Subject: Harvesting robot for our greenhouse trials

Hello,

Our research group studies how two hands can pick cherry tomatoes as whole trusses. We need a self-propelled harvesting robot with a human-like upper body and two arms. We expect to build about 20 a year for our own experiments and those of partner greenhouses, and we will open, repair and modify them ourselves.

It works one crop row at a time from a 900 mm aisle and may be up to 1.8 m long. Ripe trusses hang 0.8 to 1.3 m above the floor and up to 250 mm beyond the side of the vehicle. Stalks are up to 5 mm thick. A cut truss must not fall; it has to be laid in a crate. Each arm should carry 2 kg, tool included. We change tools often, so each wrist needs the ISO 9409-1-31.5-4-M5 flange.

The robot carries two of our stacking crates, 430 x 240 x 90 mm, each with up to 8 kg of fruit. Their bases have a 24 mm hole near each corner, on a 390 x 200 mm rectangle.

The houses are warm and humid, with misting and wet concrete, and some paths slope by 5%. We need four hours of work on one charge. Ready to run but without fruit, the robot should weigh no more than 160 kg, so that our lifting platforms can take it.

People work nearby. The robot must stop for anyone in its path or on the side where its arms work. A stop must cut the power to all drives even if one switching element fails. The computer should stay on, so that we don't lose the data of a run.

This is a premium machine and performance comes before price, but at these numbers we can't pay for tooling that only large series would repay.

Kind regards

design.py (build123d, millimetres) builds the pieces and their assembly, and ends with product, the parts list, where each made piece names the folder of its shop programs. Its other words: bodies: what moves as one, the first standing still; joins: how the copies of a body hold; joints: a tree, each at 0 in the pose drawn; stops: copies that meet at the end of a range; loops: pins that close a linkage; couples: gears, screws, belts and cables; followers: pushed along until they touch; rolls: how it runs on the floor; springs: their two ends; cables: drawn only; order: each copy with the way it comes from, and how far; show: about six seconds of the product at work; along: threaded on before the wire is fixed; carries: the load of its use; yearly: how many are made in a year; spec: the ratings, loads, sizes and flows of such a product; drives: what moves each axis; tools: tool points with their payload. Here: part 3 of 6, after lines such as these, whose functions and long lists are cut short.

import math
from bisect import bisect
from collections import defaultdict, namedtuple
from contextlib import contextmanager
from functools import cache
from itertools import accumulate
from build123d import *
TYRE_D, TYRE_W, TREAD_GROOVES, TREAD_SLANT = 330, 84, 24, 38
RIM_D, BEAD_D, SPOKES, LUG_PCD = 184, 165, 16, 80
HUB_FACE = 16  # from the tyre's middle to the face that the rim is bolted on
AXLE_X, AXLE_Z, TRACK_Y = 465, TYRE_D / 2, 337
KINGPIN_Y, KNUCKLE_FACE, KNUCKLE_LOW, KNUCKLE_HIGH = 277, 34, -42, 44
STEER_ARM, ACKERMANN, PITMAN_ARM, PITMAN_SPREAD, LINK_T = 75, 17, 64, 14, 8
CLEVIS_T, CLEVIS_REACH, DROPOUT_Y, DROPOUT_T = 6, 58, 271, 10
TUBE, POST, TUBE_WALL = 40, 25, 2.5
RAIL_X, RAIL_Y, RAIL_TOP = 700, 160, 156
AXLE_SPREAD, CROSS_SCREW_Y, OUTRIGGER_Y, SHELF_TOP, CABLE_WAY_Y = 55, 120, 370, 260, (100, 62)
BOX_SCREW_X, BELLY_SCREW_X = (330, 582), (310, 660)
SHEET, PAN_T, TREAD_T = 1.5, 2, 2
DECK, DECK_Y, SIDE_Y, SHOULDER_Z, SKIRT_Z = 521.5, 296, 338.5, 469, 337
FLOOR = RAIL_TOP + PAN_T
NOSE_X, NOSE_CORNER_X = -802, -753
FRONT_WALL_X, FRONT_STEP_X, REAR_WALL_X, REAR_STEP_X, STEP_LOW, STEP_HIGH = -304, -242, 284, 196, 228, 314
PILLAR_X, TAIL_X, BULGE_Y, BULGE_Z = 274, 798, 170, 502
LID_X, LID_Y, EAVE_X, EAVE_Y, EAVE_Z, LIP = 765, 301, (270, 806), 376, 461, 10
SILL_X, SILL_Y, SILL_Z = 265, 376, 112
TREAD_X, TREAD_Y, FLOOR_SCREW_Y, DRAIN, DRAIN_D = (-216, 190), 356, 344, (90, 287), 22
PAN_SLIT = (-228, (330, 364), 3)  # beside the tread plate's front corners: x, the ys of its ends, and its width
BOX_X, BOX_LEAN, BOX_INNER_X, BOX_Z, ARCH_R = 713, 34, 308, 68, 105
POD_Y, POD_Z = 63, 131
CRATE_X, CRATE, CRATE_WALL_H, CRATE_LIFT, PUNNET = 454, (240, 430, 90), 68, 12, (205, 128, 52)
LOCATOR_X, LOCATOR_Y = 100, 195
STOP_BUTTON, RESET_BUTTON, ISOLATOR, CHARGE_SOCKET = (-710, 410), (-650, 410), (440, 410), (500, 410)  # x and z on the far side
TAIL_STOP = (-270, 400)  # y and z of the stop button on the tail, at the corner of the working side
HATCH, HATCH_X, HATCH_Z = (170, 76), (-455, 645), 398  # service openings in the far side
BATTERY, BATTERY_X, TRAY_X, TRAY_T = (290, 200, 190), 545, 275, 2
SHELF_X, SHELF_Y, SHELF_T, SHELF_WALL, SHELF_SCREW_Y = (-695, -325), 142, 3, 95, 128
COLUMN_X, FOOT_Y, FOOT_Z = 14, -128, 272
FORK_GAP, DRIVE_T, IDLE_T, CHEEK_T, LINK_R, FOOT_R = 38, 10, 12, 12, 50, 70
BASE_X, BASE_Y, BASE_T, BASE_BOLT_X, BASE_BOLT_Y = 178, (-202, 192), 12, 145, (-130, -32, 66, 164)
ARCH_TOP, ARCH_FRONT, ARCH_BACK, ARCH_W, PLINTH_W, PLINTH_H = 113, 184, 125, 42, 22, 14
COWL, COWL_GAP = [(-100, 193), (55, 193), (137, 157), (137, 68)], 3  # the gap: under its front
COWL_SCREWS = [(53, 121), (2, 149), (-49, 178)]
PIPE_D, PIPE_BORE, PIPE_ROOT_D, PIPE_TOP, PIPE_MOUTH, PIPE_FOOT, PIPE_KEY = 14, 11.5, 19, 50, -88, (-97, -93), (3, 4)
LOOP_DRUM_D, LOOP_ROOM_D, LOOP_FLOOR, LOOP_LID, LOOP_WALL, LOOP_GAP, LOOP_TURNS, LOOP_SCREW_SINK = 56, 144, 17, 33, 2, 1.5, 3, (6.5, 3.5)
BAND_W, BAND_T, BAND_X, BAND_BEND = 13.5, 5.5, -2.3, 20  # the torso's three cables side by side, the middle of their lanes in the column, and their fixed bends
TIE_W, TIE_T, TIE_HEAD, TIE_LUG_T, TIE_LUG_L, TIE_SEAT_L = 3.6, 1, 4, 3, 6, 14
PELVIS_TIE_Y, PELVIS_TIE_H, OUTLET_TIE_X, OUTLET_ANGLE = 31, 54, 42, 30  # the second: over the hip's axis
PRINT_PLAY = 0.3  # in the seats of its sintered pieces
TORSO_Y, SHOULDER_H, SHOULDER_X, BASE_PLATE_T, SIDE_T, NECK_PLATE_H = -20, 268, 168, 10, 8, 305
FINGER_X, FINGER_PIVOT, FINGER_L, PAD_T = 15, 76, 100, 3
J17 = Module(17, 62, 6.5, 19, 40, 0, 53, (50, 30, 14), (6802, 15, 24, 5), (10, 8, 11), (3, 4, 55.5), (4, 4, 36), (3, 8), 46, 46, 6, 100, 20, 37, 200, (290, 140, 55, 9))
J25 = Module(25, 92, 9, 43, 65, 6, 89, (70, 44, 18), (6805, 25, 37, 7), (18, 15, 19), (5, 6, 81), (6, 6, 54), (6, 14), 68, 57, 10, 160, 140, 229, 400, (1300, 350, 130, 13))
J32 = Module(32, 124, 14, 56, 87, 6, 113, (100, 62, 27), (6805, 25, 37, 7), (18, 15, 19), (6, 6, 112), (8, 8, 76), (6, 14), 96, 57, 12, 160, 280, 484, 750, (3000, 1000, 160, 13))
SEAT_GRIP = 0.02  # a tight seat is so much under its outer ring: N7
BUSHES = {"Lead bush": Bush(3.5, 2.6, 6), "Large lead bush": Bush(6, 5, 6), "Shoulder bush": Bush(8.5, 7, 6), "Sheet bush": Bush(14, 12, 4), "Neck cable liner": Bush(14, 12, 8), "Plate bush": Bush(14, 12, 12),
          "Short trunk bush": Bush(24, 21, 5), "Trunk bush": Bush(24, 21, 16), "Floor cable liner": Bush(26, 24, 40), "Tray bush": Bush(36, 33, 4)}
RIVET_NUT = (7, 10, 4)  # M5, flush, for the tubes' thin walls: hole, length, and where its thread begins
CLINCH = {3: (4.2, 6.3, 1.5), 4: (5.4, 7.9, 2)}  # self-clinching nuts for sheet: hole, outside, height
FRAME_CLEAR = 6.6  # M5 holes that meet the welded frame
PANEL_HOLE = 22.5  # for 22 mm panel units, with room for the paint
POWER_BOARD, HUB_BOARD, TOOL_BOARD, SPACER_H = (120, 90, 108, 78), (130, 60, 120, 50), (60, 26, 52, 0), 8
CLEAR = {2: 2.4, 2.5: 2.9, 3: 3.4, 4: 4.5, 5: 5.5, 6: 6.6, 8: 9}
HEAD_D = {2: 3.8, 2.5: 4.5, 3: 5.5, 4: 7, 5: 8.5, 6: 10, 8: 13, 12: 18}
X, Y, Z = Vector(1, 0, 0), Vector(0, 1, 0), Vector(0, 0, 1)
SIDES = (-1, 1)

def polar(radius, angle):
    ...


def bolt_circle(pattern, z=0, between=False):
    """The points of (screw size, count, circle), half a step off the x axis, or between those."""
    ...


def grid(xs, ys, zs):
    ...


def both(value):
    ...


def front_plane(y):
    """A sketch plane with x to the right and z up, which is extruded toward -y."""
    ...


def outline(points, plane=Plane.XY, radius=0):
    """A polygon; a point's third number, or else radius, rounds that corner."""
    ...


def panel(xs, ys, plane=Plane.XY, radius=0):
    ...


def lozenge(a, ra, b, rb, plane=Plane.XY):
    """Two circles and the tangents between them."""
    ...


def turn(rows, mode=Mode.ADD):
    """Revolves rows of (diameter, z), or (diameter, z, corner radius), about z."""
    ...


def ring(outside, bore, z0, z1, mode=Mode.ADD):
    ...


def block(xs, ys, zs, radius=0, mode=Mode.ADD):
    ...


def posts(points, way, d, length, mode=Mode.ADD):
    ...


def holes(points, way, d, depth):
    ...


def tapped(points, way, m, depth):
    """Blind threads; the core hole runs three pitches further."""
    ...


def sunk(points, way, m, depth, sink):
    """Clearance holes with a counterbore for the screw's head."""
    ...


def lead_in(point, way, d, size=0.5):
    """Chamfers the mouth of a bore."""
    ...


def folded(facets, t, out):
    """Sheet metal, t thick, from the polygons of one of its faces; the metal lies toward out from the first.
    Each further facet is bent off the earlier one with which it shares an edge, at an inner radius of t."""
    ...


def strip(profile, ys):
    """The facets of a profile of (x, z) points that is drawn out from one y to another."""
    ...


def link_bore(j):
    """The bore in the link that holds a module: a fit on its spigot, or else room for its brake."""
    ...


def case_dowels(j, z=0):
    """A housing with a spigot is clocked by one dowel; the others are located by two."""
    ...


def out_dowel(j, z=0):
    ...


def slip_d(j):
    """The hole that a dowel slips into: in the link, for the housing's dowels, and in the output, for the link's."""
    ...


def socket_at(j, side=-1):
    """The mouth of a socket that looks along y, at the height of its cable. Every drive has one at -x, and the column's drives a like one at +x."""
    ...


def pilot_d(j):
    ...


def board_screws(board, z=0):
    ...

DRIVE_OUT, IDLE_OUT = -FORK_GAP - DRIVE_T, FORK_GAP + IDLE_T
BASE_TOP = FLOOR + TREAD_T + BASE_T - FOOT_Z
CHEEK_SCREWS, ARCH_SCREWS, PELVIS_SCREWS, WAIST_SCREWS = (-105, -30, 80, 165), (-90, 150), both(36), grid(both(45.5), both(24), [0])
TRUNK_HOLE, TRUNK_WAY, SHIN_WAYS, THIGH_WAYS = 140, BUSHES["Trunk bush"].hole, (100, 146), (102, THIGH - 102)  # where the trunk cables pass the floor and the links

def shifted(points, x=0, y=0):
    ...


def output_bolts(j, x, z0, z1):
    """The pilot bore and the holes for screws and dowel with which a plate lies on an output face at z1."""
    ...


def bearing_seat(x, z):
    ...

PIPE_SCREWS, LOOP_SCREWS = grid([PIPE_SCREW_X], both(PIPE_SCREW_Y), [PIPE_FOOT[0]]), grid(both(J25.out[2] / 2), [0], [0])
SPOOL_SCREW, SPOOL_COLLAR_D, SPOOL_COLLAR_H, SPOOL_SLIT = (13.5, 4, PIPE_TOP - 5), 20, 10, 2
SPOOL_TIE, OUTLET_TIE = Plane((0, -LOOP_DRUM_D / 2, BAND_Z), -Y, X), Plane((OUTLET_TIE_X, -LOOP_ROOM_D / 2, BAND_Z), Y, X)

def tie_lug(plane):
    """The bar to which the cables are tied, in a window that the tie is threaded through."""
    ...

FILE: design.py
@cache
def make_cable_spool():
    """The loop's drum and lid. Its key stops in the standpipe's notch, and its slit collar clamps the pipe."""
    (screw_x, screw_y, _), (key_w, key_h), bore, collar = SPOOL_SCREW, PIPE_KEY, PIPE_D + PRINT_PLAY, PIPE_TOP - SPOOL_COLLAR_H
    low, top, lid, inside = LOOP_FLOOR + LOOP_GAP, LOOP_LID + LOOP_WALL, LOOP_ROOM_D - 2 * LOOP_GAP, LOOP_DRUM_D - 2 * TIE_LUG_T
    with BuildPart() as p:
        turn([(bore, low), (SPOOL_COLLAR_D, low), (SPOOL_COLLAR_D, LOOP_LID), (inside, LOOP_LID), (inside, low), (LOOP_DRUM_D, low), (LOOP_DRUM_D, LOOP_LID), (lid, LOOP_LID), (lid, top),
              (SPOOL_COLLAR_D, top, 2), (SPOOL_COLLAR_D, PIPE_TOP), (bore, PIPE_TOP)])
        lead_in((0, 0, low), Z, bore, 1)
        block((bore / 2 + 0.5, screw_x + 4), (-10, screw_y), (collar, PIPE_TOP))
        block((0, screw_x + 4), both(SPOOL_SLIT / 2), (collar, PIPE_TOP), mode=Mode.SUBTRACT)
        block((-3, SPOOL_COLLAR_D), both(SPOOL_COLLAR_D), (collar - SPOOL_SLIT, collar), mode=Mode.SUBTRACT)
        holes([SPOOL_SCREW], -Y, CLEAR[3], screw_y)
        holes([SPOOL_SCREW], -Y, 2.3, screw_y + 10)
        block((-bore / 2 - 1, -PIPE_BORE / 2), both(key_w / 2), (PIPE_TOP - key_h, PIPE_TOP))
        block((-BAND_BEND - BAND_W, TIE_SEAT_L / 2), (-LOOP_DRUM_D / 2 - BAND_T - 2, TIE_HEAD + 1 - inside / 2), (LOOP_LID, top), 3, Mode.SUBTRACT)  # the cables' way down to the drum
        tie_lug(SPOOL_TIE)
    return p.part

@cache
def make_cable_tray():
    """The loop's floor and outer wall, with its outlet at the front. Its spigot centres it in the torso base, and the waist's screws are driven through it."""
    outside, spigot, bore, seat = LOOP_ROOM_D + 2 * LOOP_WALL, pilot_d(J25) - PRINT_PLAY, 30, 72
    under, top, tip, front, end = LOOP_FLOOR - LOOP_WALL, LOOP_LID + LOOP_WALL, BASE_PLATE_T - 3, -LOOP_ROOM_D / 2, OUTLET_TIE_X + TIE_SEAT_L / 2
    with BuildPart() as p:
        turn([(bore, tip), (spigot - 2, tip), (spigot, tip + 1), (spigot, BASE_PLATE_T), (seat, BASE_PLATE_T), (seat, under, 3), (outside, under), (outside, LOOP_FLOOR), (bore, LOOP_FLOOR)])
        revolve(panel((front - LOOP_WALL, front), (LOOP_FLOOR, top), Plane.YZ), -Axis.Z, 360 - OUTLET_ANGLE)
        fillet(p.edges().filter_by(Axis.Z).sort_by_distance((*polar(-front, OUTLET_ANGLE - 90), top))[0], 1)
        block((0, end), (front - TIE_LUG_T, front + 20), (under, LOOP_FLOOR))
        block((0, end), (front - TIE_LUG_T, front), (LOOP_FLOOR, LOOP_LID))
        tie_lug(OUTLET_TIE)
        holes(bolt_circle(J25.out), Z, HEAD_D[J25.out[0]] + 2, LOOP_FLOOR)
        holes(LOOP_SCREWS, Z, 2.3, LOOP_FLOOR)
    return p.part


# The foot's fixed pieces are drawn about the foot axis: x up, y toward the front.
def arch_outline(z, grow=0, front=ARCH_FRONT):
    r = ARCH_TOP + grow
    feet = [(BASE_TOP, front + grow), (BASE_TOP, -ARCH_BACK - grow)]
    touch = [polar(r, math.degrees(math.atan2(y, x) - math.copysign(math.acos(r / math.hypot(x, y)), y))) for x, y in feet]
    with BuildSketch(Plane.XY.offset(z)) as sketch:
        with BuildLine():
            ThreePointArc(touch[0], (r, 0), touch[1])
            Polyline(touch[1], feet[1], feet[0], touch[0])
        make_face()
    return sketch.sketch


FOLDED_HIP, ARCH_SCREW_Z, ARCH_SEAT = (128, -6, 8), ARCH_W + 12, 8  # the first: how far and between which angles the hip lies when the knee is shut


def cheek_plate(z):
    extrude(arch_outline(z, -1), CHEEK_T)
    extrude(lozenge(*(v for angle in FOLDED_HIP[1:] for v in (polar(FOLDED_HIP[0], angle), LINK_R)), Plane.XY.offset(z)), CHEEK_T, mode=Mode.SUBTRACT)  # room for the hip
    extrude(outline([(BASE_TOP, 100), (66, 60), (66, 124, 8), (-48, 188, 8), (BASE_TOP, 188)], Plane.XY.offset(z)), CHEEK_T)
    holes([(x, y, z) for x, y in COWL_SCREWS], Z, 5, CHEEK_T)
    extrude(outline([(-76, 68), (10, 84), (-76, 146)], Plane.XY.offset(z), 10), CHEEK_T, mode=Mode.SUBTRACT)
    tapped(grid([BASE_TOP], CHEEK_SCREWS, [z + CHEEK_T / 2]), X, 6, 16)


@cache
def make_cheek_right():
    with BuildPart() as p:
        cheek_plate(DRIVE_OUT - 1 - CHEEK_T)
        output_bolts(J32, 0, DRIVE_OUT - 1 - CHEEK_T, DRIVE_OUT - 1)
    return p.part


@cache
def make_cheek_left():
    with BuildPart() as p:
        cheek_plate(IDLE_OUT + 1)
        bearing_seat(0, IDLE_OUT + 1)
    return p.part


CHEEK_OUT = {-1: DRIVE_OUT - 1 - CHEEK_T, 1: IDLE_OUT + 1 + CHEEK_T}


@cache
def make_arch_cover(side):
    """Its open side lies on z = 0."""
    with BuildPart() as p:
        extrude(arch_outline(0), ARCH_W)
        extrude(outline([(BASE_TOP, ARCH_W - 1), (BASE_TOP + PLINTH_H + 8, ARCH_W - 1), (BASE_TOP + PLINTH_H, ARCH_W + 6), (BASE_TOP + PLINTH_H, ARCH_W + PLINTH_W), (BASE_TOP, ARCH_W + PLINTH_W)], front_plane(ARCH_FRONT - 6)), ARCH_FRONT + ARCH_BACK - 10)
        extrude(arch_outline(0, -3), ARCH_W - 3, mode=Mode.SUBTRACT)
        block((BASE_TOP, BASE_TOP + PLINTH_H - 3), (ARCH_SCREWS[0] + 10, ARCH_SCREWS[1] - 10), (ARCH_W, ARCH_W + PLINTH_W - 3), mode=Mode.SUBTRACT)
        extrude(arch_outline(0, -2) & panel((72, ARCH_TOP), both(ARCH_TOP)), 2.5)  # a back wall, where the cheek is cut away
        sunk(grid([BASE_TOP + PLINTH_H], ARCH_SCREWS, [ARCH_SCREW_Z]), -X, 4, PLINTH_H, PLINTH_H - ARCH_SEAT)
    return p.part if side > 0 else mirror(p.part, Plane.XY)


@cache
def make_foot_cowl():
    """The faceted cover in front of the foot; its sides lie on the cheeks, and its corners are welded."""
    z0, z1 = CHEEK_OUT[-1], CHEEK_OUT[1]
    band = lambda a, b: [(*a, z0), (*a, z1), (*b, z1), (*b, z0)]
    with BuildPart() as p:
        add(folded([band((COWL[0][0] + COWL_GAP, COWL[0][1]), COWL[1]), band(COWL[1], COWL[2]), band(COWL[2], COWL[3])], SHEET, Y))
    return p.part


@cache
def make_cowl_side():
    (low, front), knee, brow, (top, back) = COWL
    with BuildPart() as p:
        extrude(outline([(low + 12, front), knee, brow, (top, back), (93, back), (76, 87), (56, 102), (low + 12, ARCH_FRONT - 4)]), SHEET)
        holes([(x, y, 0) for x, y in COWL_SCREWS], Z, CLEAR[5], SHEET)
    return p.part


def base_bolts(z=0):
    return grid(both(BASE_BOLT_X), BASE_BOLT_Y, [z])


def cheek_bolts():
    return grid([CHEEK_OUT[-1] + CHEEK_T / 2, CHEEK_OUT[1] - CHEEK_T / 2], [-y for y in CHEEK_SCREWS], [0])


def arch_bolts():
    return grid([CHEEK_OUT[side] + side * ARCH_SCREW_Z for side in SIDES], [-y for y in ARCH_SCREWS], [0])


FOOT_CABLE_HOLES, BASE_CORNER_HOLES = [(0, TRUNK_HOLE, 0), (CHEEK_OUT[1] + 22, 0, 0)], grid((*both(168), *both(138)), [BASE_Y[0] + 10], [0]) + grid(both(168), [-69], [0])


@cache
def make_column_base():
    """Drawn under the foot axis, as it lies in the cart."""
    with BuildPart() as p:
        block(both(BASE_X), BASE_Y, (0, BASE_T), 8)
        block(both(32), (-160, 100), (0, BASE_T), 12, Mode.SUBTRACT)
        sunk(base_bolts(BASE_T), -Z, 8, BASE_T, 7)
        sunk(cheek_bolts(), Z, 6, BASE_T, 6.5)
        holes(arch_bolts(), Z, 4, BASE_T)
        holes(flank_screws(COLUMN_X, FOOT_Y, 0), Z, 3, BASE_T)
        holes(BASE_CORNER_HOLES, Z, 4.5, BASE_T)
        holes(FOOT_CABLE_HOLES, Z, TRUNK_WAY, BASE_T)
    return p.part


# ---------------------------------------------------------------- frame
# A tube is drawn along x about its middle.
RAIL_Z, RAIL_OUT = RAIL_TOP - TUBE / 2, RAIL_Y + TUBE / 2
CROSS_L, POST_L = 2 * RAIL_Y - TUBE, DECK - POST - RAIL_TOP
OUTRIGGER_L, FRONT_STUB_L, REAR_STUB_L = OUTRIGGER_Y - RAIL_OUT, KINGPIN_Y - CLEVIS_REACH - CLEVIS_T - RAIL_OUT, DROPOUT_Y - RAIL_OUT
DECK_TUBE_L, SHELF_TUBE_L = 2 * LOCATOR_Y + 60, 2 * RAIL_Y - POST
CRUSH_SLEEVE, SLEEVE_HOLE, GUSSET, GUSSET_X = (13, 9, TUBE), 13.2, (66, 48), 12
CROSS_X = (AXLE_X - AXLE_SPREAD, AXLE_X + AXLE_SPREAD, RAIL_X - TUBE / 2)
FLOOR_TUBE_X, POST_X = [COLUMN_X + x for x in both(BASE_BOLT_X)], [CRATE_X + x for x in both(LOCATOR_X)]


def square_tube(size, length):
    extrude(panel(both(size / 2), both(size / 2), Plane.YZ.offset(-length / 2), TUBE_WALL + 0.5), length)
    extrude(panel(both(size / 2 - TUBE_WALL), both(size / 2 - TUBE_WALL), Plane.YZ.offset(-length / 2), 0.5), length, mode=Mode.SUBTRACT)


def nut_holes(size, xs, way):
    holes([X * x + way * size / 2 for x in xs], -way, RIVET_NUT[0], TUBE_WALL + 0.1)


@cache
def make_rail():
    with BuildPart() as p:
        square_tube(TUBE, 2 * RAIL_X)
        holes(grid(FLOOR_TUBE_X, [0], [TUBE / 2]), -Z, SLEEVE_HOLE, TUBE)
        nut_holes(TUBE, [side * x for x in BELLY_SCREW_X for side in SIDES], -Z)
        for way in (Y, -Y):  # so that it serves on either side
            nut_holes(TUBE, [side * x for x in BOX_SCREW_X for side in SIDES], way)
    return p.part


@cache
def make_cross_tube():
    with BuildPart() as p:
        square_tube(TUBE, CROSS_L)
        nut_holes(TUBE, both(CROSS_SCREW_Y), Z)
    return p.part


@cache
def make_floor_tube():
    with BuildPart() as p:
        square_tube(TUBE, CROSS_L)
        holes(grid([FOOT_Y + y for y in BASE_BOLT_Y[2:]], [0], [TUBE / 2]), -Z, SLEEVE_HOLE, TUBE)
        holes(grid(CABLE_WAY_Y, [-TUBE / 2], [0]), Y, BUSHES["Floor cable liner"].hole, TUBE)
    return p.part


@cache
def make_outrigger():
    middle = (OUTRIGGER_Y + RAIL_OUT) / 2
    with BuildPart() as p:
        square_tube(TUBE, OUTRIGGER_L)
        holes([(-FOOT_Y - BASE_BOLT_Y[0] - middle, 0, TUBE / 2)], -Z, SLEEVE_HOLE, TUBE)
        nut_holes(TUBE, [FLOOR_SCREW_Y - middle], Z)
    return p.part


@cache
def make_plain_tube(size, length):
    with BuildPart() as p:
        square_tube(size, length)
    return p.part


@cache
def make_light_tube(length, screw_x):
    with BuildPart() as p:
        square_tube(POST, length)
        nut_holes(POST, both(screw_x), Z)
        if screw_x > SHELF_SCREW_Y:  # lets the driver through to the shelf's screws
            holes(grid(both(SHELF_SCREW_Y), [0], [POST / 2]), -Z, 11, POST)
    return p.part


CLEVIS_PLAY = 1


@cache
def make_clevis():
    """Drawn about the kingpin at axle height, x outward."""
    low, high = KNUCKLE_LOW - CLEVIS_PLAY, KNUCKLE_HIGH + CLEVIS_PLAY
    with BuildPart() as p:
        add(folded(strip([(16, high), (-CLEVIS_REACH, high), (-CLEVIS_REACH, low), (16, low)], both(22)), CLEVIS_T, Z))
        holes([(0, 0, high + CLEVIS_T)], -Z, 12.1, 120)
    return p.part


@cache
def make_gusset():
    """Props the clevis from its stub and the rail."""
    length, height = GUSSET
    with BuildPart() as p:
        extrude(outline([(0, 0), (length, 0), (length, 6), (6, height), (0, height)]), CLEVIS_T)
    return p.part


@cache
def make_dropout():
    """Takes the hub motor's axle by its flats."""
    half = AXLE_SPREAD + TUBE / 2 + 6
    with BuildPart() as p:
        extrude(outline([(-half, -55), (half, -55), (half, -3), (24, 26), (-24, 26), (-half, -3)], radius=5), DROPOUT_T)
        with BuildSketch():
            Circle(7.15)
            Rectangle(10.2, 20, mode=Mode.INTERSECT)
        extrude(amount=DROPOUT_T, mode=Mode.SUBTRACT)
    return p.part


# ---------------------------------------------------------------- steering and wheels
KINGPIN_BEARING, WHEEL_BEARING, ARM_T, STEER_PLATE_T = (12, 28, 8), (17, 40, 12), 10, 5
KINGPIN_SPACER = (16, 12.4, KNUCKLE_HIGH - KNUCKLE_LOW - 2 * KINGPIN_BEARING[2])
ARM_END = (-STEER_ARM * math.sin(math.radians(ACKERMANN)), STEER_ARM * math.cos(math.radians(ACKERMANN)))
TIE_ROD_L = math.hypot(KINGPIN_Y + ARM_END[0] - PITMAN_SPREAD, ARM_END[1] - PITMAN_ARM)


@cache
def make_knuckle(side):
    """Drawn about the kingpin at axle height, x outward."""
    _, outside, width = KINGPIN_BEARING
    with BuildPart() as p:
        body = outline([(-19, -19, 18), (KNUCKLE_FACE, -19, 3), (KNUCKLE_FACE, 19, 3), (-19, 19, 18)])
        extrude(Pos(0, 0, KNUCKLE_LOW) * body, KNUCKLE_HIGH - KNUCKLE_LOW)
        with BuildSketch(Plane.XY.offset(KNUCKLE_HIGH - ARM_T)) as arm:
            add([body, lozenge((0, 0), 16, ARM_END, 10)])
            fillet([arm.vertices().sort_by_distance(root)[0] for root in ((11, 19, 0), (-18, 5, 0))], 11)
        extrude(amount=ARM_T)
        holes([(0, 0, KNUCKLE_LOW)], Z, 17, KNUCKLE_HIGH - KNUCKLE_LOW)
        for z, way in ((KNUCKLE_LOW, Z), (KNUCKLE_HIGH, -Z)):
            holes([(0, 0, z)], way, outside - SEAT_GRIP, width)
            holes([(0, 0, z)], way, outside - 4, width + 1)
            lead_in((0, 0, z), way, outside - SEAT_GRIP)
        holes([(*ARM_END, KNUCKLE_HIGH)], -Z, 8, ARM_T)
        holes([(KNUCKLE_FACE, 0, 0)], -X, 16, KNUCKLE_FACE)
    return p.part if side < 0 else mirror(p.part, Plane.XZ)


STUB_COLLAR, HUB_L, STUB_THREADS, AXLE_WASHER = 8, 36, (20, 20), (24, 13, 2.5)
HUB_SPACER = (22, 18, HUB_L - 2 * WHEEL_BEARING[2])
HUB_INNER = KINGPIN_Y + KNUCKLE_FACE + STUB_COLLAR - TRACK_Y


@cache
def make_stub_axle():
    """Screwed into the knuckle; z = 0 is the face that the inner bearing lies on."""
    root, tip, journal = -STUB_COLLAR - STUB_THREADS[0], HUB_L + STUB_THREADS[1], WHEEL_BEARING[0]
    with BuildPart() as p:
        turn([(0, root), (13, root), (16, root + 1.5), (16, -STUB_COLLAR - 4), (13, -STUB_COLLAR - 4), (13, -STUB_COLLAR), (24, -STUB_COLLAR), (24, 0), (journal, 0), (journal, HUB_L - 1), (journal - 1, HUB_L - 0.5),
              (9.6, HUB_L - 0.5), (9.6, HUB_L + 2.5), (12, HUB_L + 2.5), (12, tip - 1.2), (9.6, tip), (0, tip)])
        holes([(0, -12, -STUB_COLLAR / 2)], Y, 4.5, 24)  # for the tommy bar
    return p.part


@cache
def make_free_hub():
    """Drawn about the wheel's axis, z outward from the tyre's middle."""
    _, outside, width = WHEEL_BEARING
    inner, face, seat = HUB_INNER, HUB_FACE - SHEET, outside - SEAT_GRIP
    with BuildPart() as p:
        turn([(outside + 1, inner), (52, inner), (52, face - 12), (98, face - 12), (98, face), (47.9, face), (47.9, inner + HUB_L + 1), (46, inner + HUB_L + 2), (outside + 1, inner + HUB_L + 2), (seat, inner + HUB_L + 1.5),
              (seat, inner + HUB_L - width), (outside - 5, inner + HUB_L - width), (outside - 5, inner + width), (seat, inner + width), (seat, inner + 0.5)])
        holes(bolt_circle((8, 4, LUG_PCD), face), -Z, 8, 12)
    return p.part


@cache
def make_dust_shield():
    with BuildPart() as p:
        ring(152, 48.2, 0, SHEET)
        holes(bolt_circle((8, 4, LUG_PCD)), Z, CLEAR[8], SHEET)
    return p.part


STEER_CAP, STEER_CAP_SCREWS, STEER_CAP_WAY = (68, 16), grid([0], both(41), [0]), (socket_at(J17)[0], 0, STEER_PLATE_T + J17.seat + socket_at(J17)[2])


@cache
def make_steering_cap():
    """Keeps the tyres' spray off the steering's drive."""
    d, depth = STEER_CAP
    with BuildPart() as p:
        extrude(lozenge(STEER_CAP_SCREWS[0][:2], 6, STEER_CAP_SCREWS[1][:2], 6), -3)
        turn([(0, 0), (d, 0), (d, -depth, 4), (0, -depth)])
        turn([(0, 0), (d - 4, 0), (d - 4, 2 - depth, 2), (0, 2 - depth)], Mode.SUBTRACT)
        holes([STEER_CAP_WAY], Y, 5, d)
        holes(STEER_CAP_SCREWS, -Z, CLEAR[4], 3)
    return p.part


@cache
def make_steer_plate():
    with BuildPart() as p:
        half = AXLE_SPREAD + 12
        extrude(outline([(-half, -132), (half, -132), (half, 132), (-half, 132)], radius=10), STEER_PLATE_T)
        holes([(0, 0, 0)], Z, link_bore(J17), STEER_PLATE_T)
        holes(bolt_circle(J17.case), Z, CLEAR[3], STEER_PLATE_T)
        holes(case_dowels(J17), Z, slip_d(J17), STEER_PLATE_T)
        holes(STEER_CAP_SCREWS, Z, 4, STEER_PLATE_T)
        holes(grid(both(AXLE_SPREAD), both(CROSS_SCREW_Y), [0]), Z, FRAME_CLEAR, STEER_PLATE_T)
        for side in SIDES:
            block(both(32), sorted((side * 48, side * 112)), (0, STEER_PLATE_T), 10, Mode.SUBTRACT)
    return p.part


@cache
def make_pitman_arm():
    with BuildPart() as p:
        extrude(outline([(-25, -25, 24), (PITMAN_ARM + 11, -25, 10), (PITMAN_ARM + 11, 25, 10), (-25, 25, 24)]), LINK_T)
        holes([(0, 0, 0)], Z, pilot_d(J17), LINK_T)
        holes(bolt_circle(J17.out), Z, CLEAR[4], LINK_T)
        holes(out_dowel(J17), Z, J17.dowel[0], LINK_T)
        holes(grid([PITMAN_ARM], both(PITMAN_SPREAD), [0]), Z, 8, LINK_T)
    return p.part


@cache
def make_tie_rod():
    with BuildPart() as p:
        extrude(lozenge((0, 0), 11, (TIE_ROD_L, 0), 11), LINK_T)
        holes([(0, 0, 0), (TIE_ROD_L, 0, 0)], Z, 12, LINK_T)
    return p.part


@cache
def make_tyre():
    w = TYRE_W / 2
    half = [(BEAD_D, w - 9), (RIM_D, w - 9), (RIM_D + 1, w - 4), (245, w + 2, 60), (TYRE_D - 9, w - 2, 24), (TYRE_D, 13), (TYRE_D, 10), (TYRE_D - 6, 10), (TYRE_D - 6, 7.5), (TYRE_D, 7.5)]
    inside = [(TYRE_D - 26, w - 11, 18), (245, w - 6, 40), (RIM_D, w - 18), (BEAD_D, w - 18)]
    flip = lambda rows: [(r[0], -r[1], *r[2:]) for r in reversed(rows)]
    with BuildPart() as p:
        turn(half + flip(half) + flip(inside) + inside)
        for side in SIDES:  # slanted grooves from near the crown out over each shoulder
            floor = [(TYRE_D / 2 - 3, 15), (TYRE_D / 2 - 5, 32), (TYRE_D / 2 - 12, 46), (TYRE_D / 2 - 26, 58), (TYRE_D / 2 + 5, 58), (TYRE_D / 2 + 5, 15)]
            groove = Solid.extrude(outline([(r, side * z) for r, z in floor], front_plane(1.25)), -Y * 2.5).rotate(Axis.X, side * TREAD_SLANT).translate(Y * 19)
            add([groove.rotate(Axis.Z, 360 / TREAD_GROOVES * (k + 0.25 * side + 0.1)) for k in range(TREAD_GROOVES)], mode=Mode.SUBTRACT)
    return p.part


LUG_SEAT, VALVE_D, VALVE_Z = HUB_FACE + 10, 8, 23


@cache
def make_rim():
    """Polished scooter wheel with thin spokes round a domed hub."""
    w = TYRE_W / 2
    with BuildPart() as p:
        turn([(BEAD_D - 7, 5 - w), (RIM_D, 5 - w), (RIM_D, 9 - w), (BEAD_D, 9 - w), (BEAD_D, w - 9), (RIM_D, w - 9), (RIM_D, w - 4, 2), (BEAD_D + 3, w - 4), (BEAD_D - 7, w - 14)])
        turn([(48, HUB_FACE), (104, HUB_FACE), (104, 31), (74, 38, 12), (54, 59), (46, 65, 3), (0, 65), (0, 59), (38, 59), (48, 40)])
        spoke = Solid.extrude(outline([(49, HUB_FACE + 8), (82, w - 15), (82, w - 9), (49, 30)], front_plane(1.5)), -Y * 3)
        add([spoke.rotate(Axis.Z, 360 / SPOKES * (k + 0.5)) for k in range(SPOKES)])
        holes(bolt_circle((8, 4, LUG_PCD), HUB_FACE), Z, CLEAR[8], 20)
        holes(bolt_circle((8, 4, LUG_PCD), LUG_SEAT), Z, 17, 50)
        holes([(BEAD_D / 2 - 5, 0, VALVE_Z)], X, VALVE_D, 6)
    return p.part


@cache
def make_tyre_valve():
    """Bent outward between two spokes, with its cap."""
    knee = (60, 0, VALVE_Z)
    with BuildPart() as p:
        posts([(BEAD_D / 2 - 0.5, 0, VALVE_Z)], -X, VALVE_D, 8)
        posts([knee], X, 6, 16)
        posts([Vector(knee) - Z * 4], Z, 7, 14)
        posts([Vector(knee) + Z * 8], Z, 9, 8)
    return p.part


MOTOR_D, MOTOR_BACK, AXLE_SHOULDER = 152, -46, DROPOUT_Y + DROPOUT_T - TRACK_Y
HUB_CORE_D, HUB_YOKE_D, HUB_STACK, HUB_TEETH, HUB_TOOTH_W, HUB_AIR_GAP = 120, 76, (-34, -18), 27, 7.5, 0.5
SUN_D, RING_GEAR_D, PLANETS, GEAR_FACES = 30, 120, 3, (-10.5, -0.5)  # pitch circles at module 1


@cache
def make_hub_stator():
    """The hub motor's fixed axle with its flats, its wound teeth and its planet carrier. The gears are drawn without teeth, and the planets as one with their carrier"""
    (back, front), (low, high) = HUB_STACK, GEAR_FACES
    with BuildPart() as p:
        turn([(6, AXLE_SHOULDER - 26), (14, AXLE_SHOULDER - 26), (14, AXLE_SHOULDER), (24, AXLE_SHOULDER), (24, MOTOR_BACK - 0.1), (20, MOTOR_BACK - 0.1), (20, -37.9), (30, -37.9), (30, -30), (64, -30), (64, back), (HUB_YOKE_D, back),
              (HUB_YOKE_D, front), (64, front), (64, -24), (30, -24), (30, -22.1), (20, -22.1), (20, high), (90, high), (90, 3), (30, 3), (30, 3.9), (20, 3.9), (20, 14), (6, 14)])
        with BuildSketch(Plane.XY.offset(back)):
            with PolarLocations(HUB_YOKE_D / 2 - 1, HUB_TEETH):
                Rectangle(HUB_CORE_D / 2, HUB_TOOTH_W, align=(Align.MIN, Align.CENTER))
            Circle(HUB_CORE_D / 2, mode=Mode.INTERSECT)
        extrude(amount=front - back)
        with BuildSketch(Plane.XY.offset(low)), PolarLocations((RING_GEAR_D + SUN_D) / 4, PLANETS):
            Circle((RING_GEAR_D - SUN_D) / 4 - 0.2)
        extrude(amount=high - low)
        for side in SIDES:
            block(sorted((side * 5, side * 8)), both(8), (AXLE_SHOULDER - 26, AXLE_SHOULDER), mode=Mode.SUBTRACT)
    return p.part


@cache
def make_hub_bell():
    """The hub motor's magnet bell with its sun gear and its bearing on the axle."""
    back, (low, high), bore = HUB_STACK[0], GEAR_FACES, HUB_CORE_D + 2 * HUB_AIR_GAP
    with BuildPart() as p:
        turn([(20.06, -22), (40, -22), (40, -14), (bore, -14), (bore, back), (135, back), (135, low - 0.5), (SUN_D, low - 0.5), (SUN_D, high - 0.1), (20.06, high - 0.1)])
    return p.part


@cache
def make_hub_rotor():
    """The hub motor's drum with its ring gear and its two sealed bearings."""
    low, high = GEAR_FACES
    with BuildPart() as p:
        turn([(20.06, MOTOR_BACK), (MOTOR_D, MOTOR_BACK, 4), (MOTOR_D, HUB_FACE, 4), (47.9, HUB_FACE), (47.9, HUB_FACE + 4), (0, HUB_FACE + 4), (0, 15), (20.06, 15), (20.06, 4), (140, 4),
              (140, high), (RING_GEAR_D, high), (RING_GEAR_D, low), (140, low), (140, -38), (20.06, -38)])
        holes(bolt_circle((8, 4, LUG_PCD), HUB_FACE), -Z, 8, 11.5)
    return p.part


# ---------------------------------------------------------------- bodywork, drawn where it lies on the cart
def locator_points(end, z):
    return grid([end * x for x in POST_X], both(LOCATOR_Y), [z])


def far_side_holes(*places):
    holes([(x, SIDE_Y, z) for x, z in places], Y, PANEL_HOLE, SHEET)


def hatch_screws(x=0, z=0):
    return grid([x + dx for dx in both(HATCH[0] / 2 + 12)], [SIDE_Y], [z + dz for dz in both(HATCH[1] / 2 - 8)])


def hatch_opening(x):
    extrude(Pos(x, 0, HATCH_Z) * panel(both(HATCH[0] / 2), both(HATCH[1] / 2), front_plane(SIDE_Y), 10), -SHEET, mode=Mode.SUBTRACT)
    holes(hatch_screws(x, HATCH_Z), Y, CLINCH[4][0], SHEET)


@cache
def make_hatch():
    """In front it leads to the fuses; at both ends, to the panel units' leads, which are undone before a hood is lifted."""
    with BuildPart() as p:
        block(both(HATCH[0] / 2 + 20), both(HATCH[1] / 2 + 10), (0, SHEET), 8)
        holes([(x, z, 0) for x, _, z in hatch_screws()], Z, 5, SHEET)
    return p.part


FRONT_PROFILE = [(FRONT_WALL_X, STEP_HIGH), (FRONT_STEP_X, STEP_LOW), (FRONT_STEP_X, FLOOR)]
REAR_PROFILE = [(REAR_WALL_X, STEP_HIGH), (REAR_STEP_X, STEP_LOW), (REAR_STEP_X, FLOOR)]


@cache
def make_front_hood():
    x0, x1 = NOSE_CORNER_X, FRONT_WALL_X
    side = [(x1, SHOULDER_Z), *FRONT_PROFILE, (-PILLAR_X, FLOOR), (-PILLAR_X, STEP_LOW), (-350, SKIRT_Z), (x0, SKIRT_Z), (x0, SHOULDER_Z)]
    facets = [grid([x0], both(DECK_Y), [DECK]) + grid([x1], both(-DECK_Y), [DECK])]
    for s in SIDES:
        facets += [[(x0, s * DECK_Y, DECK), (x1, s * DECK_Y, DECK), (x1, s * SIDE_Y, SHOULDER_Z), (x0, s * SIDE_Y, SHOULDER_Z)], [(x, s * SIDE_Y, z) for x, z in side]]
    with BuildPart() as p:
        add(folded(facets, SHEET, Z))
        holes(locator_points(-1, DECK), Z, 8, SHEET)
        far_side_holes(STOP_BUTTON, RESET_BUTTON)
        hatch_opening(HATCH_X[0])
    return p.part


@cache
def make_nose():
    facets = [grid([NOSE_X], both(DECK_Y), [SHOULDER_Z]) + grid([NOSE_X], both(-DECK_Y), [SKIRT_Z])]
    facets += [[(NOSE_X, s * DECK_Y, SHOULDER_Z), (NOSE_X, s * DECK_Y, SKIRT_Z), (NOSE_CORNER_X, s * SIDE_Y, SKIRT_Z), (NOSE_CORNER_X, s * SIDE_Y, SHOULDER_Z)] for s in SIDES]
    with BuildPart() as p:
        add(folded(facets, SHEET, -X))
    return p.part


@cache
def make_brow():
    """The nose's slope with its two corner facets."""
    facets = strip([(NOSE_CORNER_X, DECK), (NOSE_X, SHOULDER_Z)], both(DECK_Y))
    facets += [[(NOSE_CORNER_X, s * DECK_Y, DECK), (NOSE_X, s * DECK_Y, SHOULDER_Z), (NOSE_CORNER_X, s * SIDE_Y, SHOULDER_Z)] for s in SIDES]
    with BuildPart() as p:
        add(folded(facets, SHEET, Z))
    return p.part


@cache
def make_front_wall():
    top = [(FRONT_WALL_X, y, z) for y, z in ((-SIDE_Y, STEP_HIGH), (SIDE_Y, STEP_HIGH), (SIDE_Y, SHOULDER_Z), (DECK_Y, DECK), (-DECK_Y, DECK), (-SIDE_Y, SHOULDER_Z))]
    with BuildPart() as p:
        add(folded([top, *strip(FRONT_PROFILE, both(SIDE_Y))], SHEET, X))
    return p.part


def lid_height(y):
    return DECK - (DECK - EAVE_Z) * (y - LID_Y) / (EAVE_Y - LID_Y)


@cache
def make_rear_lid():
    x0, (e0, e1) = REAR_WALL_X, EAVE_X
    facets = [grid([x0], both(LID_Y), [DECK]) + grid([LID_X], both(-LID_Y), [DECK])]
    for s in SIDES:
        eave = [(e1, s * EAVE_Y, EAVE_Z), (e0, s * EAVE_Y, EAVE_Z)]
        facets += [[(x0, s * LID_Y, DECK), (LID_X, s * LID_Y, DECK), *eave], [*eave, (e0, s * EAVE_Y, EAVE_Z - LIP), (e1, s * EAVE_Y, EAVE_Z - LIP)]]
    with BuildPart() as p:
        add(folded(facets, SHEET, Z))
        holes(locator_points(1, DECK), Z, 8, SHEET)
    return p.part


@cache
def make_lid_end():
    eave = grid([EAVE_X[1]], both(EAVE_Y), [EAVE_Z])
    with BuildPart() as p:
        add(folded([eave + grid([LID_X], both(-LID_Y), [DECK]), eave + grid([EAVE_X[1]], both(-EAVE_Y), [EAVE_Z - LIP])], SHEET, Z))
    return p.part


EAVE_END_X = 277


@cache
def make_eave_end():
    """Closes the front of the lid's overhang; drawn flat, x across the cart and y up."""
    inner, low = SIDE_Y + SHEET + 0.5, EAVE_Z - LIP
    with BuildPart() as p:
        extrude(outline([(inner, low), (EAVE_Y, low), (EAVE_Y, EAVE_Z, 2), (inner, lid_height(inner))]), SHEET)
    return p.part


@cache
def make_rear_skirt():
    top, corner = lid_height(SIDE_Y + SHEET), EAVE_Z + 6
    side = [(TAIL_X, corner), (TAIL_X - 16, top), (REAR_WALL_X, top), *REAR_PROFILE, (PILLAR_X + 3, FLOOR), (PILLAR_X + 3, 232), (322, 285), (326, SKIRT_Z + 3), (706, SKIRT_Z + 3), (706, 266), (TAIL_X, 240)]
    facets = [grid([TAIL_X], both(SIDE_Y), [corner]) + grid([TAIL_X], both(-SIDE_Y), [240])] + [[(x, s * SIDE_Y, z) for x, z in side] for s in SIDES]
    with BuildPart() as p:
        add(folded(facets, SHEET, X))
        far_side_holes(ISOLATOR, CHARGE_SOCKET)
        holes([(TAIL_X, *TAIL_STOP)], X, PANEL_HOLE, SHEET)
        hatch_opening(HATCH_X[1])
    return p.part


@cache
def make_rear_wall(side):
    ys = (BULGE_Y + SHEET, SIDE_Y)
    top = [(REAR_WALL_X, y, z) for y, z in ((ys[0], STEP_HIGH), (SIDE_Y, STEP_HIGH), (SIDE_Y, lid_height(SIDE_Y) - 0.3), (LID_Y - 0.5, DECK), (ys[0], DECK))]
    with BuildPart() as p:
        add(folded([top, *strip(REAR_PROFILE, ys)], SHEET, -X))
    return p.part if side > 0 else mirror(p.part, Plane.XZ)


@cache
def make_bulge():
    """The vented bay that stands out of the rear wall."""
    face = grid([REAR_STEP_X], both(BULGE_Y), [BULGE_Z]) + grid([REAR_STEP_X], both(-BULGE_Y), [FLOOR])
    sides = [[(x, s * BULGE_Y, z) for x, z in ((REAR_STEP_X, BULGE_Z), (REAR_STEP_X, FLOOR), (REAR_WALL_X, FLOOR), (REAR_WALL_X, DECK))] for s in SIDES]
    with BuildPart() as p:
        add(folded([face, *sides], SHEET, -X))
        for _, y, z in grid([0], (-99, -33, 33, 99), (285, 317, 349)):
            extrude(lozenge((y - 23, z), 2, (y + 23, z), 2, Plane.YZ.offset(REAR_STEP_X)), -SHEET, mode=Mode.SUBTRACT)
    return p.part


@cache
def make_bulge_top():
    with BuildPart() as p:
        add(folded(strip([(REAR_STEP_X, BULGE_Z), (REAR_WALL_X, DECK)], both(BULGE_Y + SHEET)), SHEET, Z))
    return p.part


def box_end_x(z):
    return -BOX_X - BOX_LEAN * (z - BOX_Z) / (SKIRT_Z - BOX_Z)


SCANNER_WAY = (20, 300)


def scanner_way(side):
    """Where a cable of the scanner passes the box's end; z looks outward."""
    y, z = SCANNER_WAY
    return Plane((box_end_x(z), side * y, z), z_dir=(BOX_Z - SKIRT_Z, 0, -BOX_LEAN)).offset(-1).location


@cache
def make_lower_box(side):
    """Half of the front box; the rear one is the same, turned round. The halves are welded down the end"""
    end = lambda y, z: (box_end_x(z), side * y, z)
    facets = [[end(0, BOX_Z), end(RAIL_OUT, BOX_Z), end(RAIL_OUT, SKIRT_Z), end(0, SKIRT_Z)],
              [end(RAIL_OUT, BOX_Z), end(RAIL_OUT, SKIRT_Z), *grid([-BOX_INNER_X], [side * RAIL_OUT], (SKIRT_Z, BOX_Z))]]
    with BuildPart() as p:
        add(folded(facets, SHEET, -X))
        extrude(panel((-AXLE_X - ARCH_R, -AXLE_X + ARCH_R), (-60, AXLE_Z + ARCH_R), front_plane(200), 70), 400, mode=Mode.SUBTRACT)
        holes(grid([-x for x in BOX_SCREW_X], [200], [RAIL_Z]), -Y, FRAME_CLEAR, 400)
        extrude(lozenge((-683, BOX_Z + 12), 3.5, (-675, BOX_Z + 12), 3.5, front_plane(200)), 400, mode=Mode.SUBTRACT)
        holes([scanner_way(side).position], Plane(scanner_way(side)).z_dir, BUSHES["Sheet bush"].hole, 4)
    return p.part


SCANNER_X, POD_WINDOW = -769, (44, 146, 318)

POD_FLOOR_Z, POD_FLOOR_WAYS = POD_Z + 55, grid([-743], both(44), [0])
FLANK_SCANNER_Y = -300  # the working side's; on either side a scanner hangs under the floor, and its beam passes under the sill


@cache
def make_pod():
    back = lambda z: box_end_x(z) - SHEET - 0.05
    top = SKIRT_Z - 1
    face = grid([NOSE_X], both(POD_Y), [top]) + grid([NOSE_X], both(-POD_Y), [POD_Z])
    sides = [[(NOSE_X, s * POD_Y, top), (NOSE_X, s * POD_Y, POD_Z), (back(POD_Z), s * POD_Y, POD_Z), (back(top), s * POD_Y, top)] for s in SIDES]
    with BuildPart() as p:
        add(folded([face, *sides], SHEET, -X))
        extrude(panel(both(POD_WINDOW[0]), POD_WINDOW[1:], Plane.YZ.offset(NOSE_X), 5), -SHEET, mode=Mode.SUBTRACT)
    return p.part


@cache
def make_pod_floor():
    with BuildPart() as p:
        block((NOSE_X + 3, box_end_x(POD_FLOOR_Z + SHEET) - SHEET - 0.05), both(POD_Y), (POD_FLOOR_Z, POD_FLOOR_Z + SHEET))
        holes(unit_screws(SCANNER, (SCANNER_X, 0), POD_FLOOR_Z), Z, CLINCH[3][0], SHEET)
        holes([(x, y, POD_FLOOR_Z) for x, y, _ in POD_FLOOR_WAYS], Z, BUSHES["Sheet bush"].hole, SHEET)
    return p.part


@cache
def make_scanner_bracket():
    """Carries the second scanner under the tail; drawn, like the box that it is welded to, at the front."""
    back, low, half = lambda z: box_end_x(z) - SHEET - 0.05, POD_Z - 45, POD_Y - 8
    top = grid([NOSE_X + 6], both(half), [POD_Z]) + grid([back(POD_Z)], both(-half), [POD_Z])
    sides = [[(NOSE_X + 6, s * half, POD_Z), (back(POD_Z), s * half, POD_Z), (back(POD_Z), s * half, POD_Z - 4), (back(low), s * half, low), (NOSE_X + 6, s * half, POD_Z - 15)] for s in SIDES]
    with BuildPart() as p:
        add(folded([top, *sides], SHEET, -Z))
        holes(unit_screws(SCANNER, (SCANNER_X, 0), POD_Z), -Z, CLINCH[3][0], SHEET)
    return p.part


@cache
def make_pod_window():
    half, low, high = POD_WINDOW
    with BuildPart() as p:
        block(both(half + 10), (low - 10, high + 10), (0, 2), 5)
    return p.part


def flank_screws(x, y, z):
    """The flank scanner's screws, from an origin at x and y on the cart; they pass the floor into the column's base, and on the far side into a bar."""
    return [(COLUMN_X + across_ - x, FLANK_SCANNER_Y - y, z) for _, across_, _ in unit_screws(SCANNER)]


def floor_holes(z, t):
    holes([(x, side * y, z) for x, y, _ in flank_screws(0, 0, z) for side in SIDES], Z, CLEAR[5], t)
    holes(shifted(base_bolts(z), COLUMN_X, FOOT_Y), Z, 10, t)
    holes(shifted([(x, y, z) for x, y, _ in FOOT_CABLE_HOLES], COLUMN_X, FOOT_Y), Z, TRUNK_WAY + 3, t)
    holes(grid(FLOOR_TUBE_X, both(FLOOR_SCREW_Y), [z]), Z, FRAME_CLEAR, t)
    holes([(*DRAIN, z)], Z, DRAIN_D, t)


def tread_screws(z):
    return grid((TREAD_X[0] + 6.5, TREAD_X[1] - 6.5), both(TREAD_Y - 9), [z])


@cache
def make_floor_pan():
    sill = [(-SILL_X, RAIL_TOP), (SILL_X, RAIL_TOP), (SILL_X, SILL_Z + 16), (SILL_X - 16, SILL_Z), (16 - SILL_X, SILL_Z), (-SILL_X, SILL_Z + 16)]
    facets = [grid([-SILL_X], both(SILL_Y), [RAIL_TOP]) + grid([SILL_X], both(-SILL_Y), [RAIL_TOP])] + [[(x, s * SILL_Y, z) for x, z in sill] for s in SIDES]
    with BuildPart() as p:
        add(folded(facets, PAN_T, Z))
        floor_holes(RAIL_TOP, PAN_T)
        holes(tread_screws(RAIL_TOP), Z, CLINCH[4][0], PAN_T)
        x, ys, width = PAN_SLIT
        for side in SIDES:
            extrude(lozenge((x, side * ys[0]), width / 2, (x, side * ys[1]), width / 2, Plane.XY.offset(RAIL_TOP)), PAN_T, mode=Mode.SUBTRACT)
    return p.part


@cache
def make_tread_plate():
    with BuildPart() as p:
        block(TREAD_X, both(TREAD_Y), (FLOOR, FLOOR + TREAD_T), 10)
        floor_holes(FLOOR, TREAD_T)
        holes(tread_screws(FLOOR), Z, CLEAR[4], TREAD_T)
    return p.part


@cache
def make_scanner_bar():
    """Lies on the tread plate and takes the screws of the far side's scanner, which the column's base doesn't reach."""
    length, width, t = 92, 14, 6
    with BuildPart() as p:
        block(both(length / 2), both(width / 2), (0, t), 2)
        holes(flank_screws(COLUMN_X, FLANK_SCANNER_Y, 0), Z, 3, t)
    return p.part


@cache
def make_belly_plate():
    with BuildPart() as p:
        block((BELLY_SCREW_X[0] - 30, RAIL_X), both(RAIL_OUT - 4), (-SHEET, 0), 8)
        holes(grid(BELLY_SCREW_X, both(RAIL_Y), [0]), -Z, FRAME_CLEAR, SHEET)
    return p.part


# ---------------------------------------------------------------- crates
LOCATOR, CRATE_PIN = 34, (22, 6, 18, 25)  # the pin: diameter, height of its land and of its point, length of its stud


@cache
def make_locator():
    """The crate's corner stands on it."""
    x, y = CRATE[0] / 2 - LOCATOR_X, CRATE[1] / 2 - LOCATOR_Y
    with BuildPart() as p:
        block((x - LOCATOR, x), (y - LOCATOR, y), (0, CRATE_LIFT), 3)
        holes([(0, 0, 0)], Z, CLEAR[5], CRATE_LIFT)
    return p.part


@cache
def make_crate_pin():
    """Screws a locator down; its point finds the hole in a crate's corner from 10 mm aside."""
    d, land, height, stud = CRATE_PIN
    with BuildPart() as p:
        turn([(0, -stud), (4, -stud), (5, 0.5 - stud), (5, 0), (d, 0), (d, land), (3, height), (0, height)])
        for side in SIDES:  # spanner flats
            block(sorted((side * 9.5, side * d)), both(d), (0, height), mode=Mode.SUBTRACT)
    return p.part


def slots(points, size):
    add([Solid.make_box(*size, Plane(Vector(q) - Vector(*size) / 2)) for q in points], mode=Mode.SUBTRACT)


@cache
def make_crate():
    """Stacking fruit crate with raised corners and slotted walls."""
    x, y, h = CRATE[0] / 2, CRATE[1] / 2, CRATE[2]
    dip = lambda half, corner: [(corner - half, h + 1), (corner + 20 - half, CRATE_WALL_H), (half - corner - 20, CRATE_WALL_H), (half - corner, h + 1)]
    with BuildPart() as p:
        block(both(x), both(y), (0, h), 8)
        block(both(x - 5), both(y - 5), (6, h), 4, Mode.SUBTRACT)
        extrude(outline(dip(x, 38), front_plane(y + 1)), 2 * y + 2, mode=Mode.SUBTRACT)
        extrude(outline(dip(y, 48), Plane.YZ.offset(-x - 1)), 2 * x + 2, mode=Mode.SUBTRACT)
        bays, rows, ear_rows = (-112, -38, 38, 112), (22, 36, 50), (70, 81)
        mirrored = lambda *values: [side * v for v in values for side in SIDES]
        slots(grid(both(x), bays, [36]), (5, 68, 50))  # sunk fields between the ribs
        slots(grid([0], both(y), [36]), (150, 5, 50))
        slots(grid(mirrored(46, 56, 66, 88, 98), both(y), rows) + grid(range(-35, 36, 10), both(y), rows[-1:]), (4.5, 14, 9))  # the ends keep a plain field for a label
        slots(grid(both(x), [c + k for c in bays for k in (-24, -8, 8, 24)] + mirrored(180, 192), rows), (14, 6, 9))
        slots(grid(mirrored(88, 98), both(y), ear_rows), (4.5, 14, 7))
        slots(grid(both(x), mirrored(180, 192), ear_rows), (14, 6, 7))
        slots(grid((-60, -20, 20, 60), (-140, -70, 0, 70, 140), [3]), (24, 50, 8))
        holes(grid(both(LOCATOR_X), both(LOCATOR_Y), [0]), Z, 24, 6)
    return p.part


@cache
def make_punnet():
    x, y, h = PUNNET[0] / 2, PUNNET[1] / 2, PUNNET[2]
    with BuildPart() as p:
        loft([panel(both(x - less), both(y - less), Plane.XY.offset(z), 8) for z, less in ((0, 12), (h, 4))])
        block(both(x), both(y), (h - 2, h), 10)
        loft([panel(both(x - less), both(y - less), Plane.XY.offset(z), 7) for z, less in ((1.2, 13), (h, 5.2))], mode=Mode.SUBTRACT)
        rows = (19, 30, 41)
        slots(grid(range(-75, 76, 10), both(y - 8), rows), (5, 14, 7))
        slots(grid(both(x - 8), range(-35, 36, 10), rows), (14, 5, 7))
    return p.part


# ---------------------------------------------------------------- battery and electrics
# Boxed units: length, width, height, and where they stand (x, y). Each has a foot at both ends of its width.
Unit = namedtuple("Unit", "size at")
SHELF_UNITS = {"Computer": Unit((130, 100, 55), (-620, -62)), "Converter 24 V": Unit((56, 84, 30), (-658, 72)), "Brake chopper": Unit((56, 84, 30), (-596, 72)),
               "Safety relay": Unit((45, 96, 90), (-520, -66)), "Precharge resistor": Unit((16, 28, 15), (-431, -10)), "Precharge relay": Unit((28, 28, 30), (-395, -7))}
CONTACTOR, CONTACTORS_AT, POWER_BOARD_AT = (42, 42, 58), ((-462, -70), (-400, -70)), (-452, 68)
TRAY_UNITS = {"Wheel driver": Unit((90, 130, 36), (330, -48)), "Fuse holder": Unit((30, 64, 30), (350, 84))}
SCANNER, SCANNER_BODY, UNIT_FOOT, TRAY_WAY_X = (60, 60, 86), 50, 3, 298
ON_SHELF = [*SHELF_UNITS.items(), *(("Contactor", Unit(CONTACTOR, place)) for place in CONTACTORS_AT)]


def unit_screws(size, at=(0, 0), z=0):
    return grid([at[0]], [at[1] + y for y in both(size[1] / 2 + 8)], [z])


def unit_feet(units, z=0):
    return [q for unit in units for q in unit_screws(*unit, z)]


@cache
def make_unit(size, fins=0, round_=False):
    x, y, h = size[0] / 2, size[1] / 2, size[2]
    with BuildPart() as p:
        block(both(x), both(y), (0, h), min(x, y) - 0.5 if round_ else 2)
        block(both(min(x, 10)), both(y + 13), (0, UNIT_FOOT), 3)
        holes(unit_screws(size), Z, CLEAR[4], UNIT_FOOT)
        if fins:
            slots(grid([(k - (fins - 1) / 2) * 2 * x / (fins + 1) for k in range(fins)], [0], [h]), (x / (fins + 1), 2 * y + 2, 12))
    return p.part


@cache
def make_scanner():
    """Its beam leaves the tapered head 62.5 from the base."""
    d, half, height = SCANNER[0], SCANNER[1] / 2, SCANNER[2]
    with BuildPart() as p:
        turn([(0, 0), (d, 0), (d, SCANNER_BODY, 2), (d - 6, SCANNER_BODY), (d - 16, height, 3), (0, height)])
        block(both(10), both(half + 13), (0, UNIT_FOOT), 3)
        holes(unit_screws(SCANNER), Z, CLEAR[3], UNIT_FOOT)
    return p.part


@cache
def make_battery():
    x, y, h = BATTERY[0] / 2, BATTERY[1] / 2, BATTERY[2]
    with BuildPart() as p:
        block(both(x), both(y), (0, h), 8)
        posts(grid([30 - x], both(50), [h]), Z, 18, 8)
    return p.part


@cache
def make_battery_tray():
    with BuildPart() as p:
        lip = BATTERY_X + BATTERY[0] / 2 + TRAY_T + 0.5
        add(folded(strip([(TRAY_X, TRAY_T), (lip, TRAY_T), (lip, 30)], both(CROSS_L / 2 - 6)), TRAY_T, -Z))
        holes(grid(CROSS_X, both(CROSS_SCREW_Y), [0]), Z, FRAME_CLEAR, TRAY_T)
        holes(unit_feet(TRAY_UNITS.values()), Z, CLINCH[4][0], TRAY_T)
        holes([(TRAY_WAY_X, CABLE_WAY_Y[0], 0)], Z, BUSHES["Tray bush"].hole, TRAY_T)
    return p.part


STRAP_W, STRAP_END, STRAP_PLAY, CHOCK_T = 40, CROSS_SCREW_Y + 12, 1.5, 5
STRAP_H, BATTERY_PAD = BATTERY[2] + PAD_T - 1, (BATTERY[1] - 20, STRAP_W)  # the foam is squeezed by a third


@cache
def make_battery_chock():
    """Keeps the battery from sliding forward or aside."""
    front, side = BATTERY_X - BATTERY[0] / 2 - 0.5, BATTERY[1] / 2 + STRAP_PLAY
    half = [(front - 15, STRAP_END, 5), (CROSS_X[0] + 14, STRAP_END, 5), (CROSS_X[0] + 14, side, 2), (front, side, 5)]
    with BuildPart() as p:
        extrude(outline(half + [(x, -y, r) for x, y, r in half[::-1]]), CHOCK_T)
        holes(grid(CROSS_X[:1], both(CROSS_SCREW_Y), [0]), Z, FRAME_CLEAR, CHOCK_T)
    return p.part


@cache
def make_battery_strap():
    y, h = BATTERY[1] / 2 + STRAP_PLAY, STRAP_H
    with BuildPart() as p:
        add(folded(strip([(-STRAP_END, 0), (-y, 0), (-y, h), (y, h), (y, 0), (STRAP_END, 0)], both(STRAP_W / 2)), SHEET, Z))
        holes(grid(both(CROSS_SCREW_Y), [0], [0]), Z, FRAME_CLEAR, SHEET)
    return p.part


@cache
def make_shelf():
    """Its sides are folded up higher than the tyres, and keep their spray off the electrics."""
    edge = lambda side, z: grid(SHELF_X, [side * SHELF_Y], [z])
    with BuildPart() as p:
        add(folded([edge(-1, SHELF_T) + edge(1, SHELF_T)[::-1], *(edge(s, SHELF_T) + edge(s, SHELF_WALL)[::-1] for s in SIDES)], SHELF_T, -Z))
        holes(grid([-x for x in POST_X], both(SHELF_SCREW_Y), [0]), Z, FRAME_CLEAR, SHELF_T)
        holes(unit_feet(unit for _, unit in ON_SHELF), Z, CLINCH[4][0], SHELF_T)
        holes(shifted(board_screws(POWER_BOARD), *POWER_BOARD_AT), Z, 3, SHELF_T)
    return p.part


PANEL_DEPTH = 40


@cache
def make_panel_unit(kind):
    """22 mm panel units: the flange lies on z = 0, the threaded neck passes the panel toward -z. A button's clip-on contact blocks are drawn as one with its neck"""
    head = {"stop": [(29, 8), (20, 8), (20, 14), (40, 14), (40, 22, 3), (22, 28, 8), (0, 28)], "reset": [(29, 9), (23, 9), (23, 8), (0, 8)], "socket": [(29, 4), (24, 4), (24, 14), (0, 14)]}[kind]
    with BuildPart() as p:
        turn([(0, -PANEL_DEPTH), (21, -PANEL_DEPTH), (21, -14), (22, -14), (22, 0), (29, 0), *head])
    return p.part


@cache
def make_isolator():
    """Its body lies behind the panel, and its neck and key stand out of it."""
    with BuildPart() as p:
        turn([(0, -PANEL_DEPTH), (46, -PANEL_DEPTH, 3), (46, -SHEET, 3), (22, -SHEET), (22, 10), (0, 10)])
        block(both(3), both(9), (10, 28), 2)
    return p.part


# ---------------------------------------------------------------- putting it together
# Each call below places copies, gives them a body, and is one step of the order of assembly.
at, bodies, fasteners, outputs = defaultdict(list), defaultdict(list, frame=[]), {}, {}
springs, stops, followers = [], [], []
joins, joints, loops, couples, drives, cables, tools, wheels, benches = [], [], [], [], [], [], [], [], [[]]


def numbers(vector):
    return [round(v, 9) + 0.0 for v in vector]


def spot(frame, *point):
    return (frame * Pos(*point)).position


def way_of(frame, way=Z):
    return spot(frame, way) - frame.position


def facing(origin, z, x=None):
    return Plane(origin=origin, x_dir=x, z_dir=z).location


def copy(piece, place, body):
    at[piece].append(place)
    bodies[body].append(name := f"{piece}-{len(at[piece])}")
    return name


def step(names, way=None, travel=0):
    """way: where the copies come from, or a list of straight moves from their place outward."""
    motion = {} if way is None or not benches[-1] else {"path": [numbers(move) for move in way]} if isinstance(way, list) else {"from": numbers(way), "travel": travel}
    benches[-1].append({"put": list(names), **motion})


def fit(piece, place, body, way=None, travel=0, **joined):
    """Puts one copy in; joined names a kind of join, and the copy or copies that it is made with."""
    step([name := copy(piece, place, body)], way, travel)
    for kind, others in joined.items():
        joins.extend([name, other, kind] for other in ([others] if isinstance(others, str) else others))
    return name


def fit_all(piece, places, body, way, travel):
    step(names := [copy(piece, place, body) for place in places], way, travel)
    return names


@contextmanager
def aside(name, way=None, travel=0):
    """What is put together inside this is built on a bench of its own, and then goes in as one."""
    benches.append([])
    yield
    steps = benches.pop()
    benches[-1].append({"group": name, "steps": steps})
    step(["@" + name], way, travel)


def screws(kind, m, length, frame, points, way, body, sunk_by=0):
    """Screws whose heads bear at the points and look along way, both given in frame. Cap screws are of class 12.9; those in metal threads go in with medium thread locker."""
    piece = {"ISO4762": f"Cap screw M{m}x{length}", "ISO7380": f"Button screw M{m}x{length}", "ISO7045": f"Pan screw M{m}x{length}", "TAPPING": f"Tapping screw {m}x{length}"}[kind]
    fasteners[piece] = (kind, m, length)
    return fit_all(piece, [frame * facing(q, way) for q in points], body, way_of(frame, way), length + sunk_by + 2)


def dowels(size, frame, points, way, body, into):
    """Dowels that are pressed into a face at the points, and stand out of it along way by half their length."""
    d, length = size
    pins = fit_all(f"Dowel {d}x{length}", [frame * facing(Vector(q) - way * length / 2, way) for q in points], body, way_of(frame, way), 2 * length)
    joins.extend([pin, into, "press"] for pin in pins)


def bush(piece, place, body, into):
    """It is pushed in from the side that the z of place looks to."""
    fit(piece, place, body, way_of(place), BUSHES[piece].length + 2, press=into)


def cable_tie(place, body, lug):
    joins.append([tie := copy("Cable tie", place, body), lug, "tie"])
    benches[-1].append({"put": [tie], "in_place": "tied"})
